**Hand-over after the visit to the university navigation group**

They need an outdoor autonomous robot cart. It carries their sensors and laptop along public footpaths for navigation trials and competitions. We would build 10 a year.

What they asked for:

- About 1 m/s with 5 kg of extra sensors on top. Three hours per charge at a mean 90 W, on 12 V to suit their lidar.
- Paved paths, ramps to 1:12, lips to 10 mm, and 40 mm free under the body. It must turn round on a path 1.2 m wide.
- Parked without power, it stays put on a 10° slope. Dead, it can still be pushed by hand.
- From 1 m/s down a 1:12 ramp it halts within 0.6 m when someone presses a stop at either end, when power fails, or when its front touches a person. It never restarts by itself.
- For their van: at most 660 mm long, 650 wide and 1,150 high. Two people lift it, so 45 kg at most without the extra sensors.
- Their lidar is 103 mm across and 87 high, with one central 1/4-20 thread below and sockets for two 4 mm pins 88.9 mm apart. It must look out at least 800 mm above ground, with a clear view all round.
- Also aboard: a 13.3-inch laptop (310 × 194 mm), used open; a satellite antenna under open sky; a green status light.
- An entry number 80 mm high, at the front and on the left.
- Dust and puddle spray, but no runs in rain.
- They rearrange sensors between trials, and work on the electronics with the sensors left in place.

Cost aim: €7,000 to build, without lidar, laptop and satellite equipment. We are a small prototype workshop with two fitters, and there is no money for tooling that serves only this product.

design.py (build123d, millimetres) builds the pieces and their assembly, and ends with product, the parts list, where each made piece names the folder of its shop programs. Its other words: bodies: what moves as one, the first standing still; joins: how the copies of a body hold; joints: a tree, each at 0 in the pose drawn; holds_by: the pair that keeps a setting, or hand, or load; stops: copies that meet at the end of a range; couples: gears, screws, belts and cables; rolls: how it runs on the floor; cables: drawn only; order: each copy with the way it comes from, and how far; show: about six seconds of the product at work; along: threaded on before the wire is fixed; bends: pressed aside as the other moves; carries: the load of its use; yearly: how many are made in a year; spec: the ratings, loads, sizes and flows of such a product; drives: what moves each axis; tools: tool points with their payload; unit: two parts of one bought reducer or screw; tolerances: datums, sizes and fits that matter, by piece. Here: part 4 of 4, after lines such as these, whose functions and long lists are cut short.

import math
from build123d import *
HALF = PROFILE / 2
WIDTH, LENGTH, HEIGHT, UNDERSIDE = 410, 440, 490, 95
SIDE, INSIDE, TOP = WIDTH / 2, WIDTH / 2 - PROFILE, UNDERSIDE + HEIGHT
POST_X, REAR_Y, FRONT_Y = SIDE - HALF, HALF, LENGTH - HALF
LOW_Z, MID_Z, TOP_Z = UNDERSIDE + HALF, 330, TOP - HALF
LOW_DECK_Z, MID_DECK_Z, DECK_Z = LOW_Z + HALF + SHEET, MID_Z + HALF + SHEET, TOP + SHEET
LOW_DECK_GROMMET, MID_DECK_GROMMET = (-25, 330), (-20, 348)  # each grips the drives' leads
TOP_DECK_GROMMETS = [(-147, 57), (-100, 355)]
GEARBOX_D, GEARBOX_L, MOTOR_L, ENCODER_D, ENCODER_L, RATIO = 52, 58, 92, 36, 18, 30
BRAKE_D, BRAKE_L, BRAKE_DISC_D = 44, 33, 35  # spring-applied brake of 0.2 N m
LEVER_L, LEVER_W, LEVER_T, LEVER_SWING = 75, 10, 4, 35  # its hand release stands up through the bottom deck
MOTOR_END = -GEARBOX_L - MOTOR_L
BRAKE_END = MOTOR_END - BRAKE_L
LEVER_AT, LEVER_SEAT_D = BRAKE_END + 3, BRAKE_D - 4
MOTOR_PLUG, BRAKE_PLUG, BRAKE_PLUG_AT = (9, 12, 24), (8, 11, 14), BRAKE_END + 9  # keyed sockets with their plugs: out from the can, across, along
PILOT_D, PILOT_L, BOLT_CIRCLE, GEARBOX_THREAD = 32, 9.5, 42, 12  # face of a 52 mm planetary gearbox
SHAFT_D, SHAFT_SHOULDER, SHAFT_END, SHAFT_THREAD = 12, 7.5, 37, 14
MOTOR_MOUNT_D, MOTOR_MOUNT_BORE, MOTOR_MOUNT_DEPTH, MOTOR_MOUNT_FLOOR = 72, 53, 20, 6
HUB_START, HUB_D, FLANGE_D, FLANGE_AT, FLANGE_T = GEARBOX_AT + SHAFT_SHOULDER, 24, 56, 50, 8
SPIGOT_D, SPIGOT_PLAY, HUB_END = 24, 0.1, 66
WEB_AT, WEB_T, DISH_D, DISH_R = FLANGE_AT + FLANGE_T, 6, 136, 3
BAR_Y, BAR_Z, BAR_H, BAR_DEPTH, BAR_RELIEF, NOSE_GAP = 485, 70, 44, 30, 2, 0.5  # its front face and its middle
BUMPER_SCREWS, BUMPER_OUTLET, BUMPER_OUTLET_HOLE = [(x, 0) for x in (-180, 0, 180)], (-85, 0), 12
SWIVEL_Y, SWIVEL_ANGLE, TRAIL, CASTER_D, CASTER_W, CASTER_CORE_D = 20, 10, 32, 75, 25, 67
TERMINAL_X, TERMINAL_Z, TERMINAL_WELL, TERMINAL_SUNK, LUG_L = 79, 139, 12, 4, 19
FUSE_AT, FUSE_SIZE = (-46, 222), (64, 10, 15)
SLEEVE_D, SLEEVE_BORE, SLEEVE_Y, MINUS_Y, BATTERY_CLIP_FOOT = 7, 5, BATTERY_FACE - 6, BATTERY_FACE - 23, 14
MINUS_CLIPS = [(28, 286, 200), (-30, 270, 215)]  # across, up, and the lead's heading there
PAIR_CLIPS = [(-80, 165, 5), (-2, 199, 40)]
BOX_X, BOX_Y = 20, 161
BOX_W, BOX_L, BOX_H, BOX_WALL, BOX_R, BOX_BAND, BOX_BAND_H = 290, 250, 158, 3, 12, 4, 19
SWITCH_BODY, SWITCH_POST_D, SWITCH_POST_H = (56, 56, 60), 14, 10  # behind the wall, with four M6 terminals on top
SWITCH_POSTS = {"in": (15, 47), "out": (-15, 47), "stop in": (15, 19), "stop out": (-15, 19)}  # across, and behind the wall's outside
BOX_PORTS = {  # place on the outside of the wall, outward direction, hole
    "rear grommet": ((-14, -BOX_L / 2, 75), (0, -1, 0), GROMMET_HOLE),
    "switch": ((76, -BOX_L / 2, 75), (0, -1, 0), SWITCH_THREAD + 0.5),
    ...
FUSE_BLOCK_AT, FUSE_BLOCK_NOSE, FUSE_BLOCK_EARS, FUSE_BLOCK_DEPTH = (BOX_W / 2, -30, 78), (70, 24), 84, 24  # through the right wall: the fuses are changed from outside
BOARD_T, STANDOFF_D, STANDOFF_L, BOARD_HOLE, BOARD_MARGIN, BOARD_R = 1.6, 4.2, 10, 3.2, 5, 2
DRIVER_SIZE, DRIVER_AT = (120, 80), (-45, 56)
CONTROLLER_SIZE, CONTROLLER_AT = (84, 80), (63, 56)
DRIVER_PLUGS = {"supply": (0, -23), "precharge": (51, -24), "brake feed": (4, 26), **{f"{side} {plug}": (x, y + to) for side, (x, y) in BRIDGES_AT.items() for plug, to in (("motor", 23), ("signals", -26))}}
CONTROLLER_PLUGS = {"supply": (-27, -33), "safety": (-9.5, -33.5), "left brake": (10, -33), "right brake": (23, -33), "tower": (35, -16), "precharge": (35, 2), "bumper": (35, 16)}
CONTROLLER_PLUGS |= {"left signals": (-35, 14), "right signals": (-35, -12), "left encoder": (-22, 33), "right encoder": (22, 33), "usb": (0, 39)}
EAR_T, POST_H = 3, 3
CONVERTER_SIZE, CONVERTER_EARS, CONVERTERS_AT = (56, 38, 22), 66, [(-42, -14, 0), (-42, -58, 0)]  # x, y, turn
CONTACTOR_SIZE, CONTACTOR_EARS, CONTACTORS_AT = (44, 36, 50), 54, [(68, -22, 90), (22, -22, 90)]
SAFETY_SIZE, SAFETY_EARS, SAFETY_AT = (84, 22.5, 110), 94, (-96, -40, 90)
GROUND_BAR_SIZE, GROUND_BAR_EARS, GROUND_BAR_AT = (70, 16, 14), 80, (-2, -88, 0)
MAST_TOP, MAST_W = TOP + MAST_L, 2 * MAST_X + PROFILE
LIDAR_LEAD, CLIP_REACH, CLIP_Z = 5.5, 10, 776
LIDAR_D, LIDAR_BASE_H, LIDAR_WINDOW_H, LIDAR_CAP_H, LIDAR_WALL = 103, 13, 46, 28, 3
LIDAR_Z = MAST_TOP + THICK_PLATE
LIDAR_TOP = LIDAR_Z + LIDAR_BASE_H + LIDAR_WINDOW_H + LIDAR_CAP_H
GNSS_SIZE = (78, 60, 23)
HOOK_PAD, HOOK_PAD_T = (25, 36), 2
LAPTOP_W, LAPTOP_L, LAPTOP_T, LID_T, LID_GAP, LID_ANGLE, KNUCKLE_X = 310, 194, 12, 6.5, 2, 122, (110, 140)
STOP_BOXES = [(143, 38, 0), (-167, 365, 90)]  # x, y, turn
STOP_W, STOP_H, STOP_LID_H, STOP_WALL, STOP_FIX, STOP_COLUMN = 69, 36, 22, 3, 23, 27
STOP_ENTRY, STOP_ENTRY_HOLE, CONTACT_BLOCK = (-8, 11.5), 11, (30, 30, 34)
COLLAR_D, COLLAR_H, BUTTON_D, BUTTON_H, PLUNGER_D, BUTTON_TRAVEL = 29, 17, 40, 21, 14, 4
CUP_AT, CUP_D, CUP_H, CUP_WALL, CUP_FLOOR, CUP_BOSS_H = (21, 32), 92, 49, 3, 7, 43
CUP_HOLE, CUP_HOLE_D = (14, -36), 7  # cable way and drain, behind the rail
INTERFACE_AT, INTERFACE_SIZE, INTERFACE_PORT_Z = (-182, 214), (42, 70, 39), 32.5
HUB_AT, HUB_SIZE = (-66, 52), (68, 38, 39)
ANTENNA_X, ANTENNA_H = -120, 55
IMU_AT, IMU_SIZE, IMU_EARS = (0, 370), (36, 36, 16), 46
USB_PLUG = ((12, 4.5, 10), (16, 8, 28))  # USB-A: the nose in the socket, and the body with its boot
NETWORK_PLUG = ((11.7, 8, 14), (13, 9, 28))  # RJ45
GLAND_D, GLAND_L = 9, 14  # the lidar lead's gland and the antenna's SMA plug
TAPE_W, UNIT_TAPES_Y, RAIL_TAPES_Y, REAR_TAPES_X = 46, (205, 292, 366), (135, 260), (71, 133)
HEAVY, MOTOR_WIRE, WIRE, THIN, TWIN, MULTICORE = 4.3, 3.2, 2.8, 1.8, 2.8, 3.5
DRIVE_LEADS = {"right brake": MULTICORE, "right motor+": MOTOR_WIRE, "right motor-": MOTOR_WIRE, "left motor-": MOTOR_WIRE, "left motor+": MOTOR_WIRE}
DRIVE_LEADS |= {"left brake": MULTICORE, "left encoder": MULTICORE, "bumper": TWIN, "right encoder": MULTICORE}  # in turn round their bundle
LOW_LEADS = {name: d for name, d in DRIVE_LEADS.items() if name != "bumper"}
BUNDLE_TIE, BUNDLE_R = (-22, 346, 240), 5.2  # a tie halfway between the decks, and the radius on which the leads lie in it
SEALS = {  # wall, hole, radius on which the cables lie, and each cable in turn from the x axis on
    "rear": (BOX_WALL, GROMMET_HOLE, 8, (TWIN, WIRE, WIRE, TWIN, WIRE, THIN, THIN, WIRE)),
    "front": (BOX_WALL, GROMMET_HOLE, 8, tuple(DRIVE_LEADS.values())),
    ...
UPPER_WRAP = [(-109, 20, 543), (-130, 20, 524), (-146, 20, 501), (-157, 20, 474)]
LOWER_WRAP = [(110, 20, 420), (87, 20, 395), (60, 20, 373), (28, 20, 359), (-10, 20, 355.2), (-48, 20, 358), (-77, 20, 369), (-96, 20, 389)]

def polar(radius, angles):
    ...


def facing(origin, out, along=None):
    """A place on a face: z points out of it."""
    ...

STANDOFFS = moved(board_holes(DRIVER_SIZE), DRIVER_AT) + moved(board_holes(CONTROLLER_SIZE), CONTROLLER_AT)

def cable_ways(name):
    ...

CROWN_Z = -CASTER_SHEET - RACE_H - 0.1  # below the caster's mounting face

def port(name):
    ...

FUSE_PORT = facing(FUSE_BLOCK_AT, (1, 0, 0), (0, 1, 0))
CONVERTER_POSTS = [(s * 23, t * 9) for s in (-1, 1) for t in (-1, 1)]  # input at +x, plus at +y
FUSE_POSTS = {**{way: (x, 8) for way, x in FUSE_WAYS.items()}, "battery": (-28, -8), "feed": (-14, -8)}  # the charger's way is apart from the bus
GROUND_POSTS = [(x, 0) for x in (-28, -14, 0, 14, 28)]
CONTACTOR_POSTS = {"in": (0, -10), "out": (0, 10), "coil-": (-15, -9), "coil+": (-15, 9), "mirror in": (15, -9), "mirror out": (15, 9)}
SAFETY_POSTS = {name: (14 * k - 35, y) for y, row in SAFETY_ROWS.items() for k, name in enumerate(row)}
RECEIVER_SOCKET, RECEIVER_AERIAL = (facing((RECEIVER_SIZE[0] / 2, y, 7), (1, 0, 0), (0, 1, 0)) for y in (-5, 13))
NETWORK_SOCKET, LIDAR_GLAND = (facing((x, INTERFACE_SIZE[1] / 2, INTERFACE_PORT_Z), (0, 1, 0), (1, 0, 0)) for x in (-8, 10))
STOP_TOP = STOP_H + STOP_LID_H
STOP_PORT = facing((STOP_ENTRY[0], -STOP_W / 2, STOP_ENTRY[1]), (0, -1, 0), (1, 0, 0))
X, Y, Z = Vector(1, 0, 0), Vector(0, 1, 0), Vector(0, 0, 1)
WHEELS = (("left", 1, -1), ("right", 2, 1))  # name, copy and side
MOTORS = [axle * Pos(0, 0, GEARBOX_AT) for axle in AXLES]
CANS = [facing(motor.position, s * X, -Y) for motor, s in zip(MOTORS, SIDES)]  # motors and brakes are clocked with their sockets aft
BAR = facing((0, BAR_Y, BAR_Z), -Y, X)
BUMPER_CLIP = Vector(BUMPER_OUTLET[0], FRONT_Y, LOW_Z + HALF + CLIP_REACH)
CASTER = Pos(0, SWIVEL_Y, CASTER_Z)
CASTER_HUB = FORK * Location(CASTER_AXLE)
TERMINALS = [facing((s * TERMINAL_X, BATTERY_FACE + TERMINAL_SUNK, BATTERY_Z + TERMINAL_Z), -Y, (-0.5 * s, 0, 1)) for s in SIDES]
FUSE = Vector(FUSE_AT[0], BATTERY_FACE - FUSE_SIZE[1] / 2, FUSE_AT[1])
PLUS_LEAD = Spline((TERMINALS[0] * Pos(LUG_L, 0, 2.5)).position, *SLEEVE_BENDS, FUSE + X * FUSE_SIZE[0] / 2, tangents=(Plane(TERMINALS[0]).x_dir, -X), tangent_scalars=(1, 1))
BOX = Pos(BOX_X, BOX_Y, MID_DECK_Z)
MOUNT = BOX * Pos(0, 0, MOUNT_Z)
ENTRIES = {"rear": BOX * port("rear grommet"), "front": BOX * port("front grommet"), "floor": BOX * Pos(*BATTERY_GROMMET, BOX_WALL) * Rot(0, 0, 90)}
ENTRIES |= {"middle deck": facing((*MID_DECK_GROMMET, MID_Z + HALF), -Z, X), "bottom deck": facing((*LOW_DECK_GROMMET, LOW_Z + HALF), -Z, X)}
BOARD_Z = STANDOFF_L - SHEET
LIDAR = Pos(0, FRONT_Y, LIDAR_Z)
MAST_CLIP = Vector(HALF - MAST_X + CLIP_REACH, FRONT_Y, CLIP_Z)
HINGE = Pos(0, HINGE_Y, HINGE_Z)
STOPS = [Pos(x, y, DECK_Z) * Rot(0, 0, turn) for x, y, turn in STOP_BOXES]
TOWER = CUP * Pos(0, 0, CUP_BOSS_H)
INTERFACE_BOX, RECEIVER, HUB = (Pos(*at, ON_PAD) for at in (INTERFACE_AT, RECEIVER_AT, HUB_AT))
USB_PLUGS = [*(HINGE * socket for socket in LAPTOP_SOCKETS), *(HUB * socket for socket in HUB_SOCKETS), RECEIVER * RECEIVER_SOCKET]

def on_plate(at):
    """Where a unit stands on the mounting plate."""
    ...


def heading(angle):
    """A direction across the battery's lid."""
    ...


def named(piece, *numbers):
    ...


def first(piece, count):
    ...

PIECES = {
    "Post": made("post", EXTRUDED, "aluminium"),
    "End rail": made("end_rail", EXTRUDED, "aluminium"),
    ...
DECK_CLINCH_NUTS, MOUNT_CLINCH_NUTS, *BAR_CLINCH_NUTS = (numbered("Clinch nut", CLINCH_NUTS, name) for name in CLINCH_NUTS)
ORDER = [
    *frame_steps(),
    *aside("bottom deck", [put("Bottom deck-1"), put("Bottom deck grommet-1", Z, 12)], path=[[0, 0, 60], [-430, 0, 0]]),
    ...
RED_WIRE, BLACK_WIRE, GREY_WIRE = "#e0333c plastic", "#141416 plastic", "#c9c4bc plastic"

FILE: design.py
def lead(d, finish, *corners):
    """A cable along straight runs, each corner rounded as widely as its neighbours allow."""
    points = [Vector(corner) for corner in corners]
    runs = [b - a for a, b in zip(points, points[1:])]
    turns = [False, *(a.get_angle(b) > 1 for a, b in zip(runs, runs[1:])), False]
    room = [run.length / (2 if turns[k] and turns[k + 1] else 1) for k, run in enumerate(runs)]
    through = [(points[0], runs[0])]
    for k, corner in enumerate(points[1:-1]):
        reach = min(room[k], room[k + 1]) * turns[k + 1]
        through += [(corner - runs[k].normalized() * reach, runs[k]), (corner + runs[k + 1].normalized() * reach, runs[k + 1])]
    through.append((points[-1], runs[-1]))
    kept = [point for k, point in enumerate(through) if k == 0 or (point[0] - through[k - 1][0]).length > 0.5]
    return {"d": d, "finish": finish, "through": [["frame", [round(v, 2) for v in at], [round(v, 3) for v in way.normalized()]] for at, way in kept]}


def along(d, finish, path, steps=12):
    """A cable that follows a curve."""
    return {"d": d, "finish": finish, "through": [["frame", [round(v, 2) for v in path @ (k / steps)], [round(v, 3) for v in path % (k / steps)]] for k in range(steps + 1)]}


def above(point, z):
    return Vector(point.X, point.Y, z)


def jumper(d, finish, start, end, z):
    """From one terminal up to the height z, across, and down onto another."""
    return lead(d, finish, start, above(start, z), above(end, z), end)


def in_wrap(points, quarter):
    """One of four places side by side in a spiral wrap, from a little before it to a little after."""
    path, (across, back) = Spline(*points), polar(2.3, [45 + 90 * quarter])[0]
    steps = round(path.length / 20)
    places = [(path @ (k / steps) + (path % (k / steps)).cross(Y) * across + Y * back) for k in range(steps + 1)]
    return [places[0] - (path % 0) * 16, *places[1:-1], places[-1] + (path % 1) * 16]


def posts(at, size, points):
    """The tops of a unit's terminals."""
    return [(on_plate(at) * Pos(x, y, size[2] + POST_H)).position for x, y in points]


def driver_pin(plug, x=0):
    return (MOUNT * Pos(*DRIVER_AT, BOARD_Z + BOARD_T) * Pos(DRIVER_PLUGS[plug])).position + X * x


def controller_pin(plug, x=0, y=0):
    return (MOUNT * Pos(*CONTROLLER_AT, BOARD_Z + BOARD_T) * Pos(CONTROLLER_PLUGS[plug])).position + Vector(x, y)


def on_port(name, x, y, depth):
    return (BOX * port(name) * Pos(x, y, -depth)).position


def tail(place, length, run):
    """A lead comes straight into the back of its plug or gland."""
    return [(place * Pos(0, 0, z)).position for z in (length + run, length)]


FUSES = {name: (BOX * FUSE_PORT * Pos(x, y, -FUSE_BLOCK_DEPTH)).position for name, (x, y) in FUSE_POSTS.items()}
GROUNDS = posts(GROUND_BAR_AT, GROUND_BAR_SIZE, GROUND_POSTS)
LOGIC, SENSOR = (dict(zip(("out-", "out+", "in-", "in+"), posts(at, CONVERTER_SIZE, CONVERTER_POSTS))) for at in CONVERTERS_AT)
K1, K2 = (dict(zip(CONTACTOR_POSTS, posts(at, CONTACTOR_SIZE, CONTACTOR_POSTS.values()))) for at in CONTACTORS_AT)
SAFETY = dict(zip(SAFETY_POSTS, posts(SAFETY_AT, SAFETY_SIZE, SAFETY_POSTS.values())))
SWITCH = {name: on_port("switch", x, SWITCH_BODY[1] / 2 + SWITCH_POST_H, back) for name, (x, back) in SWITCH_POSTS.items()}
SAFETY_PLUG = {name: controller_pin("safety", 3.96 * (k - 2.5)) for k, name in enumerate(("armed", "ground", "coils", "lift", "chain in", "chain out"))}  # JST VH
SOCKET = {name: on_port("charge", x, y, 18) for name, (x, y) in {"plus": (-4, -4), "minus": (4, -4), "stop in": (-4, 4), "stop out": (4, 4)}.items()}
REAR_DECK_HOLE, FRONT_DECK_HOLE = (Vector(x, y, DECK_Z) for x, y in TOP_DECK_GROMMETS)


def past(hole, offset, way, before=20, after=20):
    """Straight through a hole, off its middle."""
    return [hole + Vector(offset) - way * before, hole + Vector(offset) + way * after]


def down_to(terminal, z):
    return [above(terminal, z), terminal]


def sealed(name, way, start, end, place=None):
    """Straight through one way of a sealing grommet, between two distances out from its face."""
    faces = (1, -SEALS[name][0] - 1)[:: 1 if start > end else -1]
    return [((place or ENTRIES[name]) * Pos(*cable_ways(name)[way], z)).position for z in (start, *faces, end)]


def into_box(way, terminal, height):
    """Through the rear grommet and over the electrics to a terminal."""
    return [*sealed("rear", way, 18, -26), *down_to(terminal, height)]


def clipped(clip, y, reach=14):
    """Straight through a stand-off on the battery."""
    x, z, angle = clip
    return past(Vector(x, y, z), (0, 0, 0), heading(angle), reach, reach)


def battery_cables():
    minus = [(TERMINALS[1] * Pos(x, 0, 2.5)).position for x in (LUG_L, LUG_L + 19)]
    back = lambda y, up: [*clipped(PAIR_CLIPS[0], y, 20), *clipped(PAIR_CLIPS[1], y), (18, y, 240), (36, y, 266), (68, y, 276), (82, up, 305)]
    return [
        along(HEAVY, RED_WIRE, PLUS_LEAD),
        lead(HEAVY, RED_WIRE, FUSE - X * FUSE_SIZE[0] / 2, (-112, FUSE.Y, FUSE.Z), (-150, 50, 192), (-134, MINUS_Y - HEAVY, 160), *back(MINUS_Y - HEAVY, 46), *sealed("floor", 1, -45, 130), *down_to(SWITCH["in"], 480)),
        lead(HEAVY, BLACK_WIRE, *minus, (54, MINUS_Y, 296), *clipped(MINUS_CLIPS[0], MINUS_Y, 8), *clipped(MINUS_CLIPS[1], MINUS_Y), (-66, MINUS_Y, 244), (-100, MINUS_Y, 204), (-134, 50, 190), (-126, MINUS_Y + 2, 161), *back(MINUS_Y, 52), *sealed("floor", 0, -45, 32), GROUNDS[4] + Z * 2),
    ]


def from_wall(terminal, run, z):
    """Away from a terminal on the right wall, and up to the height z."""
    return [terminal, terminal - X * run, above(terminal - X * run, z)]


def power_cables():
    to_fuses = lambda post, way, run, aside, z: lead(HEAVY, RED_WIRE, SWITCH[post], above(SWITCH[post], z), *down_to(FUSES[way] + Vector(-run, aside), z), FUSES[way])
    thin_feed = lambda way, end, run, z: lead(THIN, RED_WIRE, *from_wall(FUSES[way], run, z), *down_to(end, z))
    return [
        to_fuses("in", "battery", 16, 5, 476),
        to_fuses("out", "feed", 22, 0, 482),
        lead(HEAVY, RED_WIRE, FUSES["motors"], FUSES["motors"] - X * 12, *down_to(K1["in"], FUSES["motors"].Z)),
        jumper(HEAVY, RED_WIRE, K1["out"], K2["in"], 432),
        jumper(HEAVY, RED_WIRE, K2["out"], driver_pin("supply", 3.6), 432),
        jumper(HEAVY, BLACK_WIRE, driver_pin("supply", -3.6), GROUNDS[0], 404),
        jumper(TWIN, GREY_WIRE, controller_pin("precharge"), driver_pin("precharge"), 404),
        lead(MOTOR_WIRE, RED_WIRE, *from_wall(FUSES["charger"], 10, SOCKET["plus"].Z), SOCKET["plus"] - X * 16, SOCKET["plus"]),
        lead(MOTOR_WIRE, BLACK_WIRE, SOCKET["minus"], SOCKET["minus"] - X * 44, *down_to(GROUNDS[3], SOCKET["minus"].Z)),
        thin_feed("lidar", SENSOR["in+"], 10, 450),
        thin_feed("logic", LOGIC["in+"], 10, 446),
        thin_feed("logic", controller_pin("supply", -1.25), 16, 454),
        jumper(THIN, BLACK_WIRE, SENSOR["in-"], GROUNDS[1], 402),
        jumper(THIN, BLACK_WIRE, LOGIC["in-"], GROUNDS[1], 408),
        jumper(THIN, BLACK_WIRE, controller_pin("supply", 1.25), GROUNDS[2], 442),
    ]


def stop_cables():
    reset = [on_port("reset", x, 0, 18) for x in (-4, 4)]
    return [
        lead(THIN, RED_WIRE, *from_wall(FUSES["stop"], 6, 490), *down_to(SWITCH["stop in"], 490)),
        lead(THIN, RED_WIRE, SWITCH["stop out"], above(SWITCH["stop out"], 488), *down_to(SOCKET["stop in"] - X * 40, 488), SOCKET["stop in"]),
        lead(THIN, RED_WIRE, *from_wall(SOCKET["stop out"], 14, 494), *down_to(SAFETY["13"], 494)),
        jumper(THIN, RED_WIRE, SAFETY["13"], SAFETY["23"], 484),
        jumper(THIN, RED_WIRE, SAFETY["13"], SAFETY_PLUG["chain in"], 482),
        jumper(THIN, RED_WIRE, SAFETY_PLUG["chain out"], SAFETY["A1"], 486),
        jumper(THIN, RED_WIRE, driver_pin("brake feed", -2), SAFETY["33"], 489),
        jumper(THIN, BLACK_WIRE, SAFETY["A2"], GROUNDS[2], 497),
        jumper(THIN, RED_WIRE, SAFETY["14"], K1["coil+"], 487),
        jumper(THIN, RED_WIRE, SAFETY["24"], K2["coil+"], 490),
        jumper(THIN, RED_WIRE, K1["coil+"], SAFETY_PLUG["armed"], 441),
        jumper(THIN, RED_WIRE, SAFETY["34"], SAFETY_PLUG["lift"], 488),
        jumper(THIN, BLACK_WIRE, K1["coil-"], K2["coil-"], 426),
        jumper(THIN, BLACK_WIRE, K2["coil-"], SAFETY_PLUG["coils"], 438),
        jumper(THIN, BLACK_WIRE, SAFETY_PLUG["ground"], GROUNDS[2], 436),
        lead(THIN, GREY_WIRE, *from_wall(reset[1], 14, 500), *down_to(SAFETY["S33"], 500)),
        lead(THIN, GREY_WIRE, reset[0], reset[0] - X * 20, *down_to(K1["mirror in"], reset[0].Z)),
        jumper(THIN, GREY_WIRE, K1["mirror out"], K2["mirror in"], 426),
        jumper(THIN, GREY_WIRE, K2["mirror out"], SAFETY["S34"], 503),
    ]


def signal_cables():
    usb, outlet = controller_pin("usb") + Z * 4, on_port("usb", 0, 0, 16)
    return [
        *(jumper(HEAVY, GREY_WIRE, controller_pin(f"{side} signals"), driver_pin(f"{side} signals"), z) for side, z in (("left", 412), ("right", 398))),
        lead(MULTICORE, BLACK_WIRE, usb, usb + Y * 20, usb + Vector(-60, 20, 20), outlet + Vector(50, 0, 14), outlet + Vector(26, -16, 14), outlet + Vector(0, -16, 0), outlet),
    ]


def from_box(name, start, rise):
    """From a board through the front grommet, down through the middle deck's, and on through the bundle's tie."""
    way = list(DRIVE_LEADS).index(name)
    (x, y), (tie_x, tie_y) = cable_ways("front")[way], polar(BUNDLE_R, [360 * way / len(DRIVE_LEADS)])[0]
    out = sealed("front", way, -14, MID_DECK_GROMMET[1] - BOX_Y - BOX_L / 2 - y)
    return [start, above(start, out[0].Z + rise), *out, *sealed("middle deck", way, -12, 24), *past(Vector(BUNDLE_TIE), (tie_x, -tie_y, 0), -Z, 16, 16)]


def under_deck(name, z):
    """Through the bottom deck's grommet, down to the height z."""
    return sealed("bottom deck", list(LOW_LEADS).index(name), -26, LOW_Z + HALF - z)


def drive_cables():
    """Both decks grip them; under the bottom one they stay inside the belly pan, and plug into the aft side of the motors."""
    cables = []
    for side, n, s in WHEELS:
        can = CANS[n - 1]
        for pole, finish, k in (("+", RED_WIRE, -1), ("-", BLACK_WIRE, 1)):
            name, plug = f"{side} motor{pole}", (can * Pos(GEARBOX_D / 2 + MOTOR_PLUG[0] - 3, 0, MOTOR_END + 1)).position - Z * 2.5 * k
            slack = [(-62, 340 - 3 * k, 204), (-98, 326 - 3 * k, 178), (-66, 322 - 3 * k, 160)] if s < 0 else []  # to lower the drive by
            cables.append(lead(MOTOR_WIRE, finish, *from_box(name, driver_pin(f"{side} motor", 2.5 * k), 0), *slack, *under_deck(name, plug.Z), *([(40, 328, plug.Z)] if s > 0 else []), plug + Vector(-s * 16, -3), plug))
        name, plug = f"{side} encoder", (can * Pos(0, 0, BRAKE_END - ENCODER_L - 4)).position
        cables.append(lead(MULTICORE, BLACK_WIRE, *from_box(name, controller_pin(name), 8 + 3 * s), *under_deck(name, plug.Z), (s * 7, 356, plug.Z), (s * 7, plug.Y, plug.Z), plug))
        name, plug = f"{side} brake", (can * Pos(BRAKE_D / 2 + BRAKE_PLUG[0] / 2, 0, BRAKE_PLUG_AT)).position
        cables.append(lead(MULTICORE, BLACK_WIRE, *from_box(name, controller_pin(name), 0 if s > 0 else 12), *under_deck(name, plug.Z), *([(18, 336, plug.Z)] if s > 0 else []), plug - X * s * 14, plug))
    outlet, gap = (BAR * Pos(*BUMPER_OUTLET, GLAND_L)).position, (LENGTH + BAR_Y - BAR_DEPTH) / 2
    to_bumper = [(-26, 384, 190), (-70, 402, 168), *past(BUMPER_CLIP, (0, 0, 0), Y, 18, gap - FRONT_Y), (outlet.X, gap, outlet.Z), outlet]
    return [*cables, lead(TWIN, BLACK_WIRE, *from_box("bumper", controller_pin("bumper"), 26), *to_bumper)]


def loom_cables():
    """The loose leads behind the box: lidar power, stop buttons and signal tower."""
    upper, lower = (lambda k: in_wrap(UPPER_WRAP[::-1], k)), (lambda k: in_wrap(LOWER_WRAP, k))
    plug = INTERFACE_BOX.position + Vector(2, -INTERFACE_SIZE[1] / 2 - 34, 15)
    from_contact = lambda run: [above(run[0], DECK_Z + STOP_TOP - STOP_WALL - CONTACT_BLOCK[2]), *run]
    rear_stop, front_stop = ([from_contact(sealed("stop", 1 - k, -26 - 16 * k, out + 3 * k, stop * STOP_PORT)) for k in (0, 1)] for stop, out in zip(STOPS, (14, 26)))
    tower, cup_hole = TOWER.position + Z * 10, Vector(*CUP_AT, DECK_Z) + Vector(CUP_HOLE)
    loop = lambda k: [(-142 - 4 * k, 58, 480), (-152 - 4 * k, 52, 440 - 2 * k)]
    from_interface = lambda k: [plug + X * (3 * k - 1.5), plug + Vector(3 * k - 1.5, -18, 0), (-172 + 3 * k, 84, 606), *past(REAR_DECK_HOLE, (3 * k - 8, 4 + 2 * k, 0), -Z, 19, 30), *loop(k)]
    from_front = lambda k: [*front_stop[k], above(front_stop[k][-1], TOP - 22), (-160 - 3 * k, 290, 572), (-162 - 3 * k, 150, 570), (-160 - 3 * k, 110, 500), (-160 - 3 * k, 62, 432 - 2 * k)]
    arc = lambda k: [(-92 - 2 * k, 20 + k, 436 + 2 * k), (-56, 18 + k, 446 + 2 * k), (-22, 16 + k, 437 + 2 * k)]
    from_tower = lambda x: [tower + X * x, tower + Vector(x, 0, -26), *past(cup_hole, (x, 0, 0), -Z, 22, 36)]
    return [
        lead(WIRE, RED_WIRE, *from_interface(0), *upper(0), (-64, 18, 536), (-36, 18, 514), (-18, 18, 486), (16, 18, 524), (46, 18, 546), (90, 18, 548), (120, 18, 528), (131, 18, 500), (118, 18, 460), *lower(0), *arc(0), *into_box(4, SENSOR["out+"], 426)),
        lead(WIRE, BLACK_WIRE, *from_interface(1), *upper(1), (-70, 26, 522), (-7, 26, 486), (26, 28, 452), (46, 28, 410), (50, 28, 380), (24, 30, 372), (10, 20, 392), *into_box(7, SENSOR["out-"], 420)),
        lead(TWIN, RED_WIRE, *from_front(0), *upper(2), (-66, 24, 548), (-1, 24, 532), (48, 24, 523), (88, 24, 536), (122, 24, 516), (126, 24, 470), *lower(1), *arc(1), *into_box(3, SAFETY["S11 S21"], 502)),
        lead(TWIN, RED_WIRE, *from_front(1), *upper(3), (-84, -4, 548), (-60, -4, 563), (18, -10, 563), (86, -4, 566), (106, -8, 574), rear_stop[0][-1] - X * 22, *reversed(rear_stop[0])),
        lead(TWIN, BLACK_WIRE, *rear_stop[1], (142, -10, 566), (112, -4, 540), (120, 14, 526), (142, 16, 502), (131, 16, 433), (134, 20, 398), (142, 26, 352), (64, 32, 351), (50, 33, 380), (34, 20, 402), *into_box(0, SAFETY["S12 S22"], 508)),
        lead(WIRE, RED_WIRE, *from_tower(1.45), (50, 16, 526), (48, 22, 497), (98, 24, 482), (116, 24, 456), *lower(2), *arc(2), *into_box(2, controller_pin("tower", 0, -2), 458)),
        lead(WIRE, BLACK_WIRE, *from_tower(-1.45), (44, 20, 526), (42, 27, 494), (94, 29, 478), (112, 28, 454), *lower(3), *arc(3), *into_box(1, controller_pin("tower", 0, 2), 464)),
    ]


def sensor_cables():
    usb = lambda n, run: tail(USB_PLUGS[n], USB_PLUG[1][2], run)
    at_hub = lambda y, z, run: tail(HUB * facing((-HUB_SIZE[0] / 2, y, z), -X), 0, run)
    up_to = lambda end, x, y: [*past(REAR_DECK_HOLE, (x, y, 0), Z, 26, end[0].Z - DECK_Z), *end]
    lidar, antenna = Vector(0, FRONT_Y - LIDAR_D / 2 - 5, LIDAR_Z + LIDAR_BASE_H / 2), Vector(0, FRONT_Y - GNSS_SIZE[1] / 2, LIDAR_TOP + HOOK_PAD_T + 5)
    imu, outlet = Vector(IMU_AT[0], IMU_AT[1] - IMU_SIZE[1] / 2, DECK_Z + 8), (BOX * facing(BOX_PORTS["usb"][0], Y, -X) * Pos(62, 0, 21)).position
    behind_laptop = lambda y, end: [(-84, y, DECK_Z + 2.5), (140, y, DECK_Z + 2.5), (end[0].X, y, end[0].Z), *end]
    hub_power = lambda k: [*reversed(up_to(at_hub(3 * k - 10, 7, 12), 5 - 3 * k, -7 - k)), (-150, 44 + 3 * k, 520), (-150, 40 + 3 * k, 462), (-128, 26 + 3 * k, 460), (-72, 28 + 3 * k, 464), (-36, 28 + 3 * k, 420), (-30, 28 + 3 * k, 368), (-6, 26 + 3 * k, 368), (-8, 18, 396)]
    return [
        lead(LIDAR_LEAD, BLACK_WIRE, lidar, lidar - Y * 20, (24, 352, MAST_TOP - 17), (-6, 366, MAST_TOP - 45), (-22, 386, MAST_TOP - 69), *past(MAST_CLIP, (0, 0, 0), -Z, MAST_TOP - 91 - CLIP_Z, 130), (-14, 398, 598), (-52, 390, 592), (-72, 322, 591), (-128, 318, 616), *tail(INTERFACE_BOX * LIDAR_GLAND, GLAND_L, 52)),
        lead(WIRE, BLACK_WIRE, antenna, antenna - Y * 26, (0, 370, MAST_TOP + 79), (-2, 370, MAST_TOP + 43), (-10, 367, MAST_TOP + 8), (-10, 372, MAST_TOP - 17), (-20, 384, MAST_TOP - 49), (-4, 426, MAST_TOP - 85), (-4, 428, 640), (-8, 400, 608), (-46, 394, 600), (-62, 312, 596), *tail(RECEIVER * RECEIVER_AERIAL, GLAND_L, 30)),
        lead(MULTICORE, BLACK_WIRE, *reversed(usb(5, 20)), *behind_laptop(290, usb(1, 12))),
        lead(HEAVY, BLACK_WIRE, *reversed(tail(INTERFACE_BOX * NETWORK_SOCKET, NETWORK_PLUG[1][2], 26)), (-140, 306, 619), *behind_laptop(298, usb(2, 17))),
        lead(MULTICORE, BLACK_WIRE, *reversed(at_hub(-9, 15, 60)), (-197, 56, 600), *usb(0, 14)),
        lead(MULTICORE, BLACK_WIRE, imu, imu - Y * 22, (-60, 336, 606), *past(FRONT_DECK_HOLE, (3, -3, 0), -Z, 22, 22), (-128, 120, 563), *up_to(usb(3, 2), 2, 7)),
        lead(MULTICORE, BLACK_WIRE, outlet, outlet - X * 22, (-186, 280, 349), (-186, 180, 349), (-168, 110, 349), (-166, 64, 380), (-166, 76, 500), (-146, 66, 536), *up_to(usb(4, 2), 0, -4)),
        lead(THIN, RED_WIRE, *hub_power(0), *into_box(5, LOGIC["out+"], 412)),
        lead(THIN, BLACK_WIRE, *hub_power(1), *into_box(6, LOGIC["out-"], 409)),
        lead(2.5, BLACK_WIRE, (ANTENNA_X + 5, REAR_Y, DECK_Z + 2), (-100, REAR_Y - 2, DECK_Z + 3), (-98, -6, DECK_Z + 3), (-100, -6, 548), (-112, 40, 546), *up_to(at_hub(-15, 12, 14), -3, -8)),
    ]


# ---------------------------------------------------------------- Product

LID_BACK = 11.2  # from where it stands until it leans on the mast


def wheel_copies(n):
    parts = ("Gearbox output", "Shaft key", "Wheel hub", "Wheel rim", "Tyre", "End washer", "End screw, thread lock")
    return [f"{part}-{n}" for part in parts] + named("Wheel screw, thread lock", *range(4 * n - 3, 4 * n + 1))


def hinge(name, on, moves, place, axis, **more):
    return {"name": name, "type": "hinge", "on": on, "moves": moves, "at": list(place.position), "axis": list(axis), **more}


product = {
    "name": "Outdoor autonomous mobile robot cart",
    "yearly": 10,
    "pieces": PIECES,
    "bodies": {
        "frame": ["Post-1"],
        **{f"{side} wheel": wheel_copies(n) for side, n, _ in WHEELS},
        **{f"{side} rotor": [f"Motor rotor-{n}"] for side, n, _ in WHEELS},
        **{f"{side} brake lever": [f"Brake release lever-{n}"] for side, n, _ in WHEELS},
        "caster fork": ["Caster fork-1", "Caster axle-1"],
        "caster wheel": ["Caster wheel-1", "Caster tread-1"],
        "lidar rotor": ["Lidar rotor-1"],
        "laptop lid": ["Laptop lid-1", "Laptop screen-1"],
        "main switch knob": ["Main switch knob-1"],
        "rear stop button": ["Stop button-1"],
        "front stop button": ["Stop button-2"],
    },
    "joins": [
        *([f"Slot pin-{k}", f"Drive plate-{(k + 1) // 2}", "press"] for k in range(1, 5)),
        *([f"Corner guard-{n}", f"Post-{post}", "glue"] for n, post in enumerate((1, 2, 4, 3, 1, 2), 1)),
        *([insert, "Mounting plate-1", "press"] for insert in first("Standoff", len(STANDOFFS)) + MOUNT_CLINCH_NUTS),
        *([nut, "Top deck-1", "press"] for nut in DECK_CLINCH_NUTS),
        *([nut, "Bumper bar-1", "press"] for nuts in BAR_CLINCH_NUTS for nut in nuts),
        *([dowel, "Lidar plate-1", "press"] for dowel in first("Dowel", 2)),
        *([insert, "Tower cup-1", "press"] for insert in first("Insert", 3)),  # knurled, and pressed in hot
        # Each pad is two halves: one sticks to each side, and they peel apart by hand
        *([pad, under, "glue"] for pad, under in zip(first("Hook and loop pad", 8), ["Top deck-1"] * 7 + ["Lidar cap-1"])),
        *([pad, over, "glue"] for pad, over in zip(first("Hook and loop pad", 8), ["Laptop base-1"] * 4 + ["Interface box-1", "GNSS receiver-1", "USB hub-1", "GNSS antenna-1"])),
        ["Number card-1", "Side rail-3", "glue"],
        ["Number card-1", "Post-1", "glue"],
        *(["Mast card-1", mast, "glue"] for mast in first("Mast upright", 2)),
        ["Mast tape-1", "Mast upright-2", "glue"],  # it sticks to the laptop's lid too, and is peeled off before the lid is shut
        ["Hub tape-1", "USB hub-1", "glue"],
        *([tape, "Side rail-3", "glue"] for tape in first("Unit tape", len(UNIT_TAPES_Y))),
        *([tape, "Side rail-1", "glue"] for tape in first("Rail tape", len(RAIL_TAPES_Y))),
        ["Stop box tape-1", "Stop box-1", "glue"],
        *([plug, unit, "press"] for plug, unit in zip(first("USB plug", len(USB_PLUGS)), ["Laptop base-1"] * 3 + ["USB hub-1"] * 2 + ["GNSS receiver-1"])),  # the sockets' springs grip them
        ["Network plug-1", "Interface box-1", "press"],  # its latch is not drawn
        ["Cable clip-1", "Mast upright-1", "glue"],
        ["Bumper lead clip-1", "End rail-2", "glue"],
        *([tape, "End rail-5", "glue"] for tape in first("Rear rail tape", len(REAR_TAPES_X))),
        ["Box tape-1", "Control box-1", "glue"],
        *([clip, "Battery-1", "glue"] for piece in ("Sleeve clip", "Lead stand-off", "Pair stand-off") for clip in first(piece, 2)),
        ["Main fuse holder-1", "Battery-1", "glue"],
        ["Upper cable tie-1", "End rail-5", "glue"],
        ["Lower cable tie-1", "Middle deck-1", "glue"],
        *([f"{which} spiral wrap-1", f"{which} cable tie-1", "tie"] for which in ("Upper", "Lower")),
        ["Fuse tape-1", "Battery-1", "glue"],
        ["Fuse tape-1", "Main fuse holder-1", "glue"],
        ["Battery pad-1", "Battery tray-1", "glue"],
        *([f"Foam pad-{k}", f"Battery strap-{(k + 1) // 2}", "glue"] for k in range(1, 5)),
        *([boot, "Battery-1", "press"] for boot in ("Terminal boot-1", "Minus terminal boot-1")),
        ["Fuse cover-1", "Fuse block-1", "snap"],
        *([f"{where} grommet-1", "Control box-1", "press"] for where in ("Rear", "Front")),
        *([f"{deck} grommet-1", f"{deck}-1", "press"] for deck in ("Middle deck", "Bottom deck")),
        ["Bumper-1", "Bumper carrier-1", "glue"],  # its maker bonds the foam to the strip
    ],
    "joints": [
        *(hinge(f"{side} wheel", "frame", f"{side} wheel", MOTORS[n - 1], -X) for side, n, _ in WHEELS),
        *(hinge(f"{side} rotor", "frame", f"{side} rotor", MOTORS[n - 1] * Pos(0, 0, -GEARBOX_L), -X) for side, n, _ in WHEELS),
        # The release levers' cams, detents and end stops lie inside the brakes
        *(hinge(f"{side} brake release", "frame", f"{side} brake lever", MOTORS[n - 1] * Pos(0, 0, LEVER_AT + LEVER_T / 2), X, range=[0, LEVER_SWING], holds_by=[f"Motor brake-{n}", f"Brake release lever-{n}"]) for side, n, _ in WHEELS),
        hinge("caster swivel", "frame", "caster fork", CASTER * Pos(0, 0, CROWN_Z), Z),
        hinge("caster wheel", "caster fork", "caster wheel", CASTER_HUB, -Plane(CASTER_HUB).z_dir),
        hinge("lidar", "frame", "lidar rotor", LIDAR * Pos(0, 0, LIDAR_BASE_H + LIDAR_WINDOW_H / 2), Z),
        # The laptop's own hinge opens a little further than the mast lets it.
        hinge("laptop hinge", "frame", "laptop lid", HINGE, -X, range=[-LID_ANGLE, LID_BACK], holds_by=["Laptop base-1", "Laptop lid-1"]),
        # Detents and end stops of the main switch, and the springs and twist-release latches of the stop buttons, lie inside the units
        hinge("main switch", "frame", "main switch knob", BOX * port("switch") * Pos(0, 0, 3), -Y, range=[0, 90], holds_by=["Main switch-1", "Main switch knob-1"]),
        *({"name": f"{end} stop", "type": "slide", "on": "frame", "moves": f"{end} stop button", "at": [x, y, DECK_Z + STOP_TOP], "axis": [0, 0, -1], "range": [0, BUTTON_TRAVEL], "holds_by": [f"Stop switch-{n}", f"Stop button-{n}"]} for n, (end, (x, y, _)) in enumerate(zip(("rear", "front"), STOP_BOXES), 1)),
    ],
    "stops": [
        {"joint": "laptop hinge", "at": -LID_ANGLE, "between": ["Laptop lid-1", "Laptop base-1"]},
        {"joint": "laptop hinge", "at": LID_BACK, "between": ["Laptop lid-1", "Mast upright-1"]},
        *({"joint": f"{end} stop", "at": at, "between": [f"Stop button-{n}", f"Stop switch-{n}"]} for n, end in enumerate(("rear", "front"), 1) for at in (0, BUTTON_TRAVEL)),
    ],
    "couples": [{"follows": f"{side} rotor", "drive": f"{side} wheel", "ratio": RATIO, "between": [f"Motor rotor-{n}", f"Gearbox output-{n}"], "unit": True} for side, n, _ in WHEELS],
    "bends": [["Mast tape-1", "Laptop lid-1"], ["Mast tape-1", "Laptop screen-1"]],
    # 60 W at 3000 rpm is 0.19 N m; through 30:1 at 80% that gives 4.5 N m and 100 rpm, or 1.03 m/s.
    # Each brake gives 6 N m at its wheel, and 7.5 with the gears' losses. The loaded cart asks 1.7 on 1:12, 3.6 on 10 degrees, and 4.2 there askew.
    # On its brakes alone, with 0.1 s for them to close, it stops from 1.03 m/s in 0.3 m on the level, 0.4 m down 1:12 and 0.55 m down 10 degrees
    # (0.85 m with brakes worn by a fifth); from the 1.48 m/s of motors run away at full duty, in 0.5, 0.7 and 1 m.
    # Its caster lifts from 8.3 N m a wheel backward; such a stop puts 6.9 at most on the ground, as the rotors take the rest. By the Hall sensors the
    # controller's software, still to be written, is to hold each motor to 6 A when it brakes (5.7 N m, the gears' losses adding) and to 9 A when it drives backward (5.5 N m).
    # The peak torque is for driving forward, which presses the caster down.
    "drives": [
        *({"joint": f"{side} wheel", "by": [f"Motor stator-{n}", f"Motor rotor-{n}"], "rated": 4.5, "peak": 10, "speed": 600, "brake": True} for side, n, _ in WHEELS),
        {"joint": "lidar", "by": ["Lidar base-1", "Lidar rotor-1"], "rated": 0.02, "peak": 0.05, "speed": 3600},
    ],
    "rolls": {"along": [0, 1, 0], "wheels": [["left wheel", "Tyre-1"], ["right wheel", "Tyre-2"], ["caster wheel", "Caster tread-1"]]},
    "tools": [{"on": "Top deck-1", "at": [90, 350, DECK_Z], "payload_kg": 5}],
    "carries": [{"on": ["Top deck-1"], "newtons": 50}],
    # USB, Ethernet, encoder, signal, lidar and antenna leads have several cores in one sheath
    # A lead that ends on a board, a blade or a post has its plug or crimped terminal there
    "cables": battery_cables() + power_cables() + stop_cables() + signal_cables() + drive_cables() + loom_cables() + sensor_cables(),
    "order": ORDER,  # the leads go in with their grommets, before the lids, wraps and ties
    "show": [
        {"light": True, "seconds": 0.5},
        {"move": {"roll": 700, "caster swivel": -SWIVEL_ANGLE, "lidar": 1080}, "seconds": 2.5, "steady": True},
        {"move": {"roll": 550, "caster swivel": 180 - SWIVEL_ANGLE, "lidar": 1500}, "seconds": 1, "steady": True},
        {"move": {"roll": 100, "lidar": 2160}, "seconds": 1.5, "steady": True},
        {"move": {"rear stop": BUTTON_TRAVEL}, "seconds": 0.5},
    ],
    "tolerances": {
        "Motor mount": {
            "general": "ISO 2768-mK",
            "datums": [[MOTOR_MOUNT_BORE / 2 - 1, 0, MOTOR_MOUNT_DEPTH], [PILOT_D / 2, 0, MOTOR_MOUNT_DEPTH + 3]],
            "features": [{"at": [PILOT_D / 2, 0, MOTOR_MOUNT_DEPTH + 3], "size": "H8", "ra": 1.6}],
        },
        "Wheel hub": {
            "general": "ISO 2768-mK",
            "datums": [[0, SHAFT_D / 2 + 2, HUB_START], [0, SHAFT_D / 2, FLANGE_AT]],
            "features": [{"at": [0, SHAFT_D / 2, FLANGE_AT], "size": "H7", "ra": 1.6}, {"at": [0, (SPIGOT_D - SPIGOT_PLAY) / 2, WEB_AT + 3], "size": "h9", "position": 0.1}],
        },
    },
    "spec": {"grams": 33000, "volts": 12, "watts": 90, "run_hours": 3, "use": "outdoor"},
}
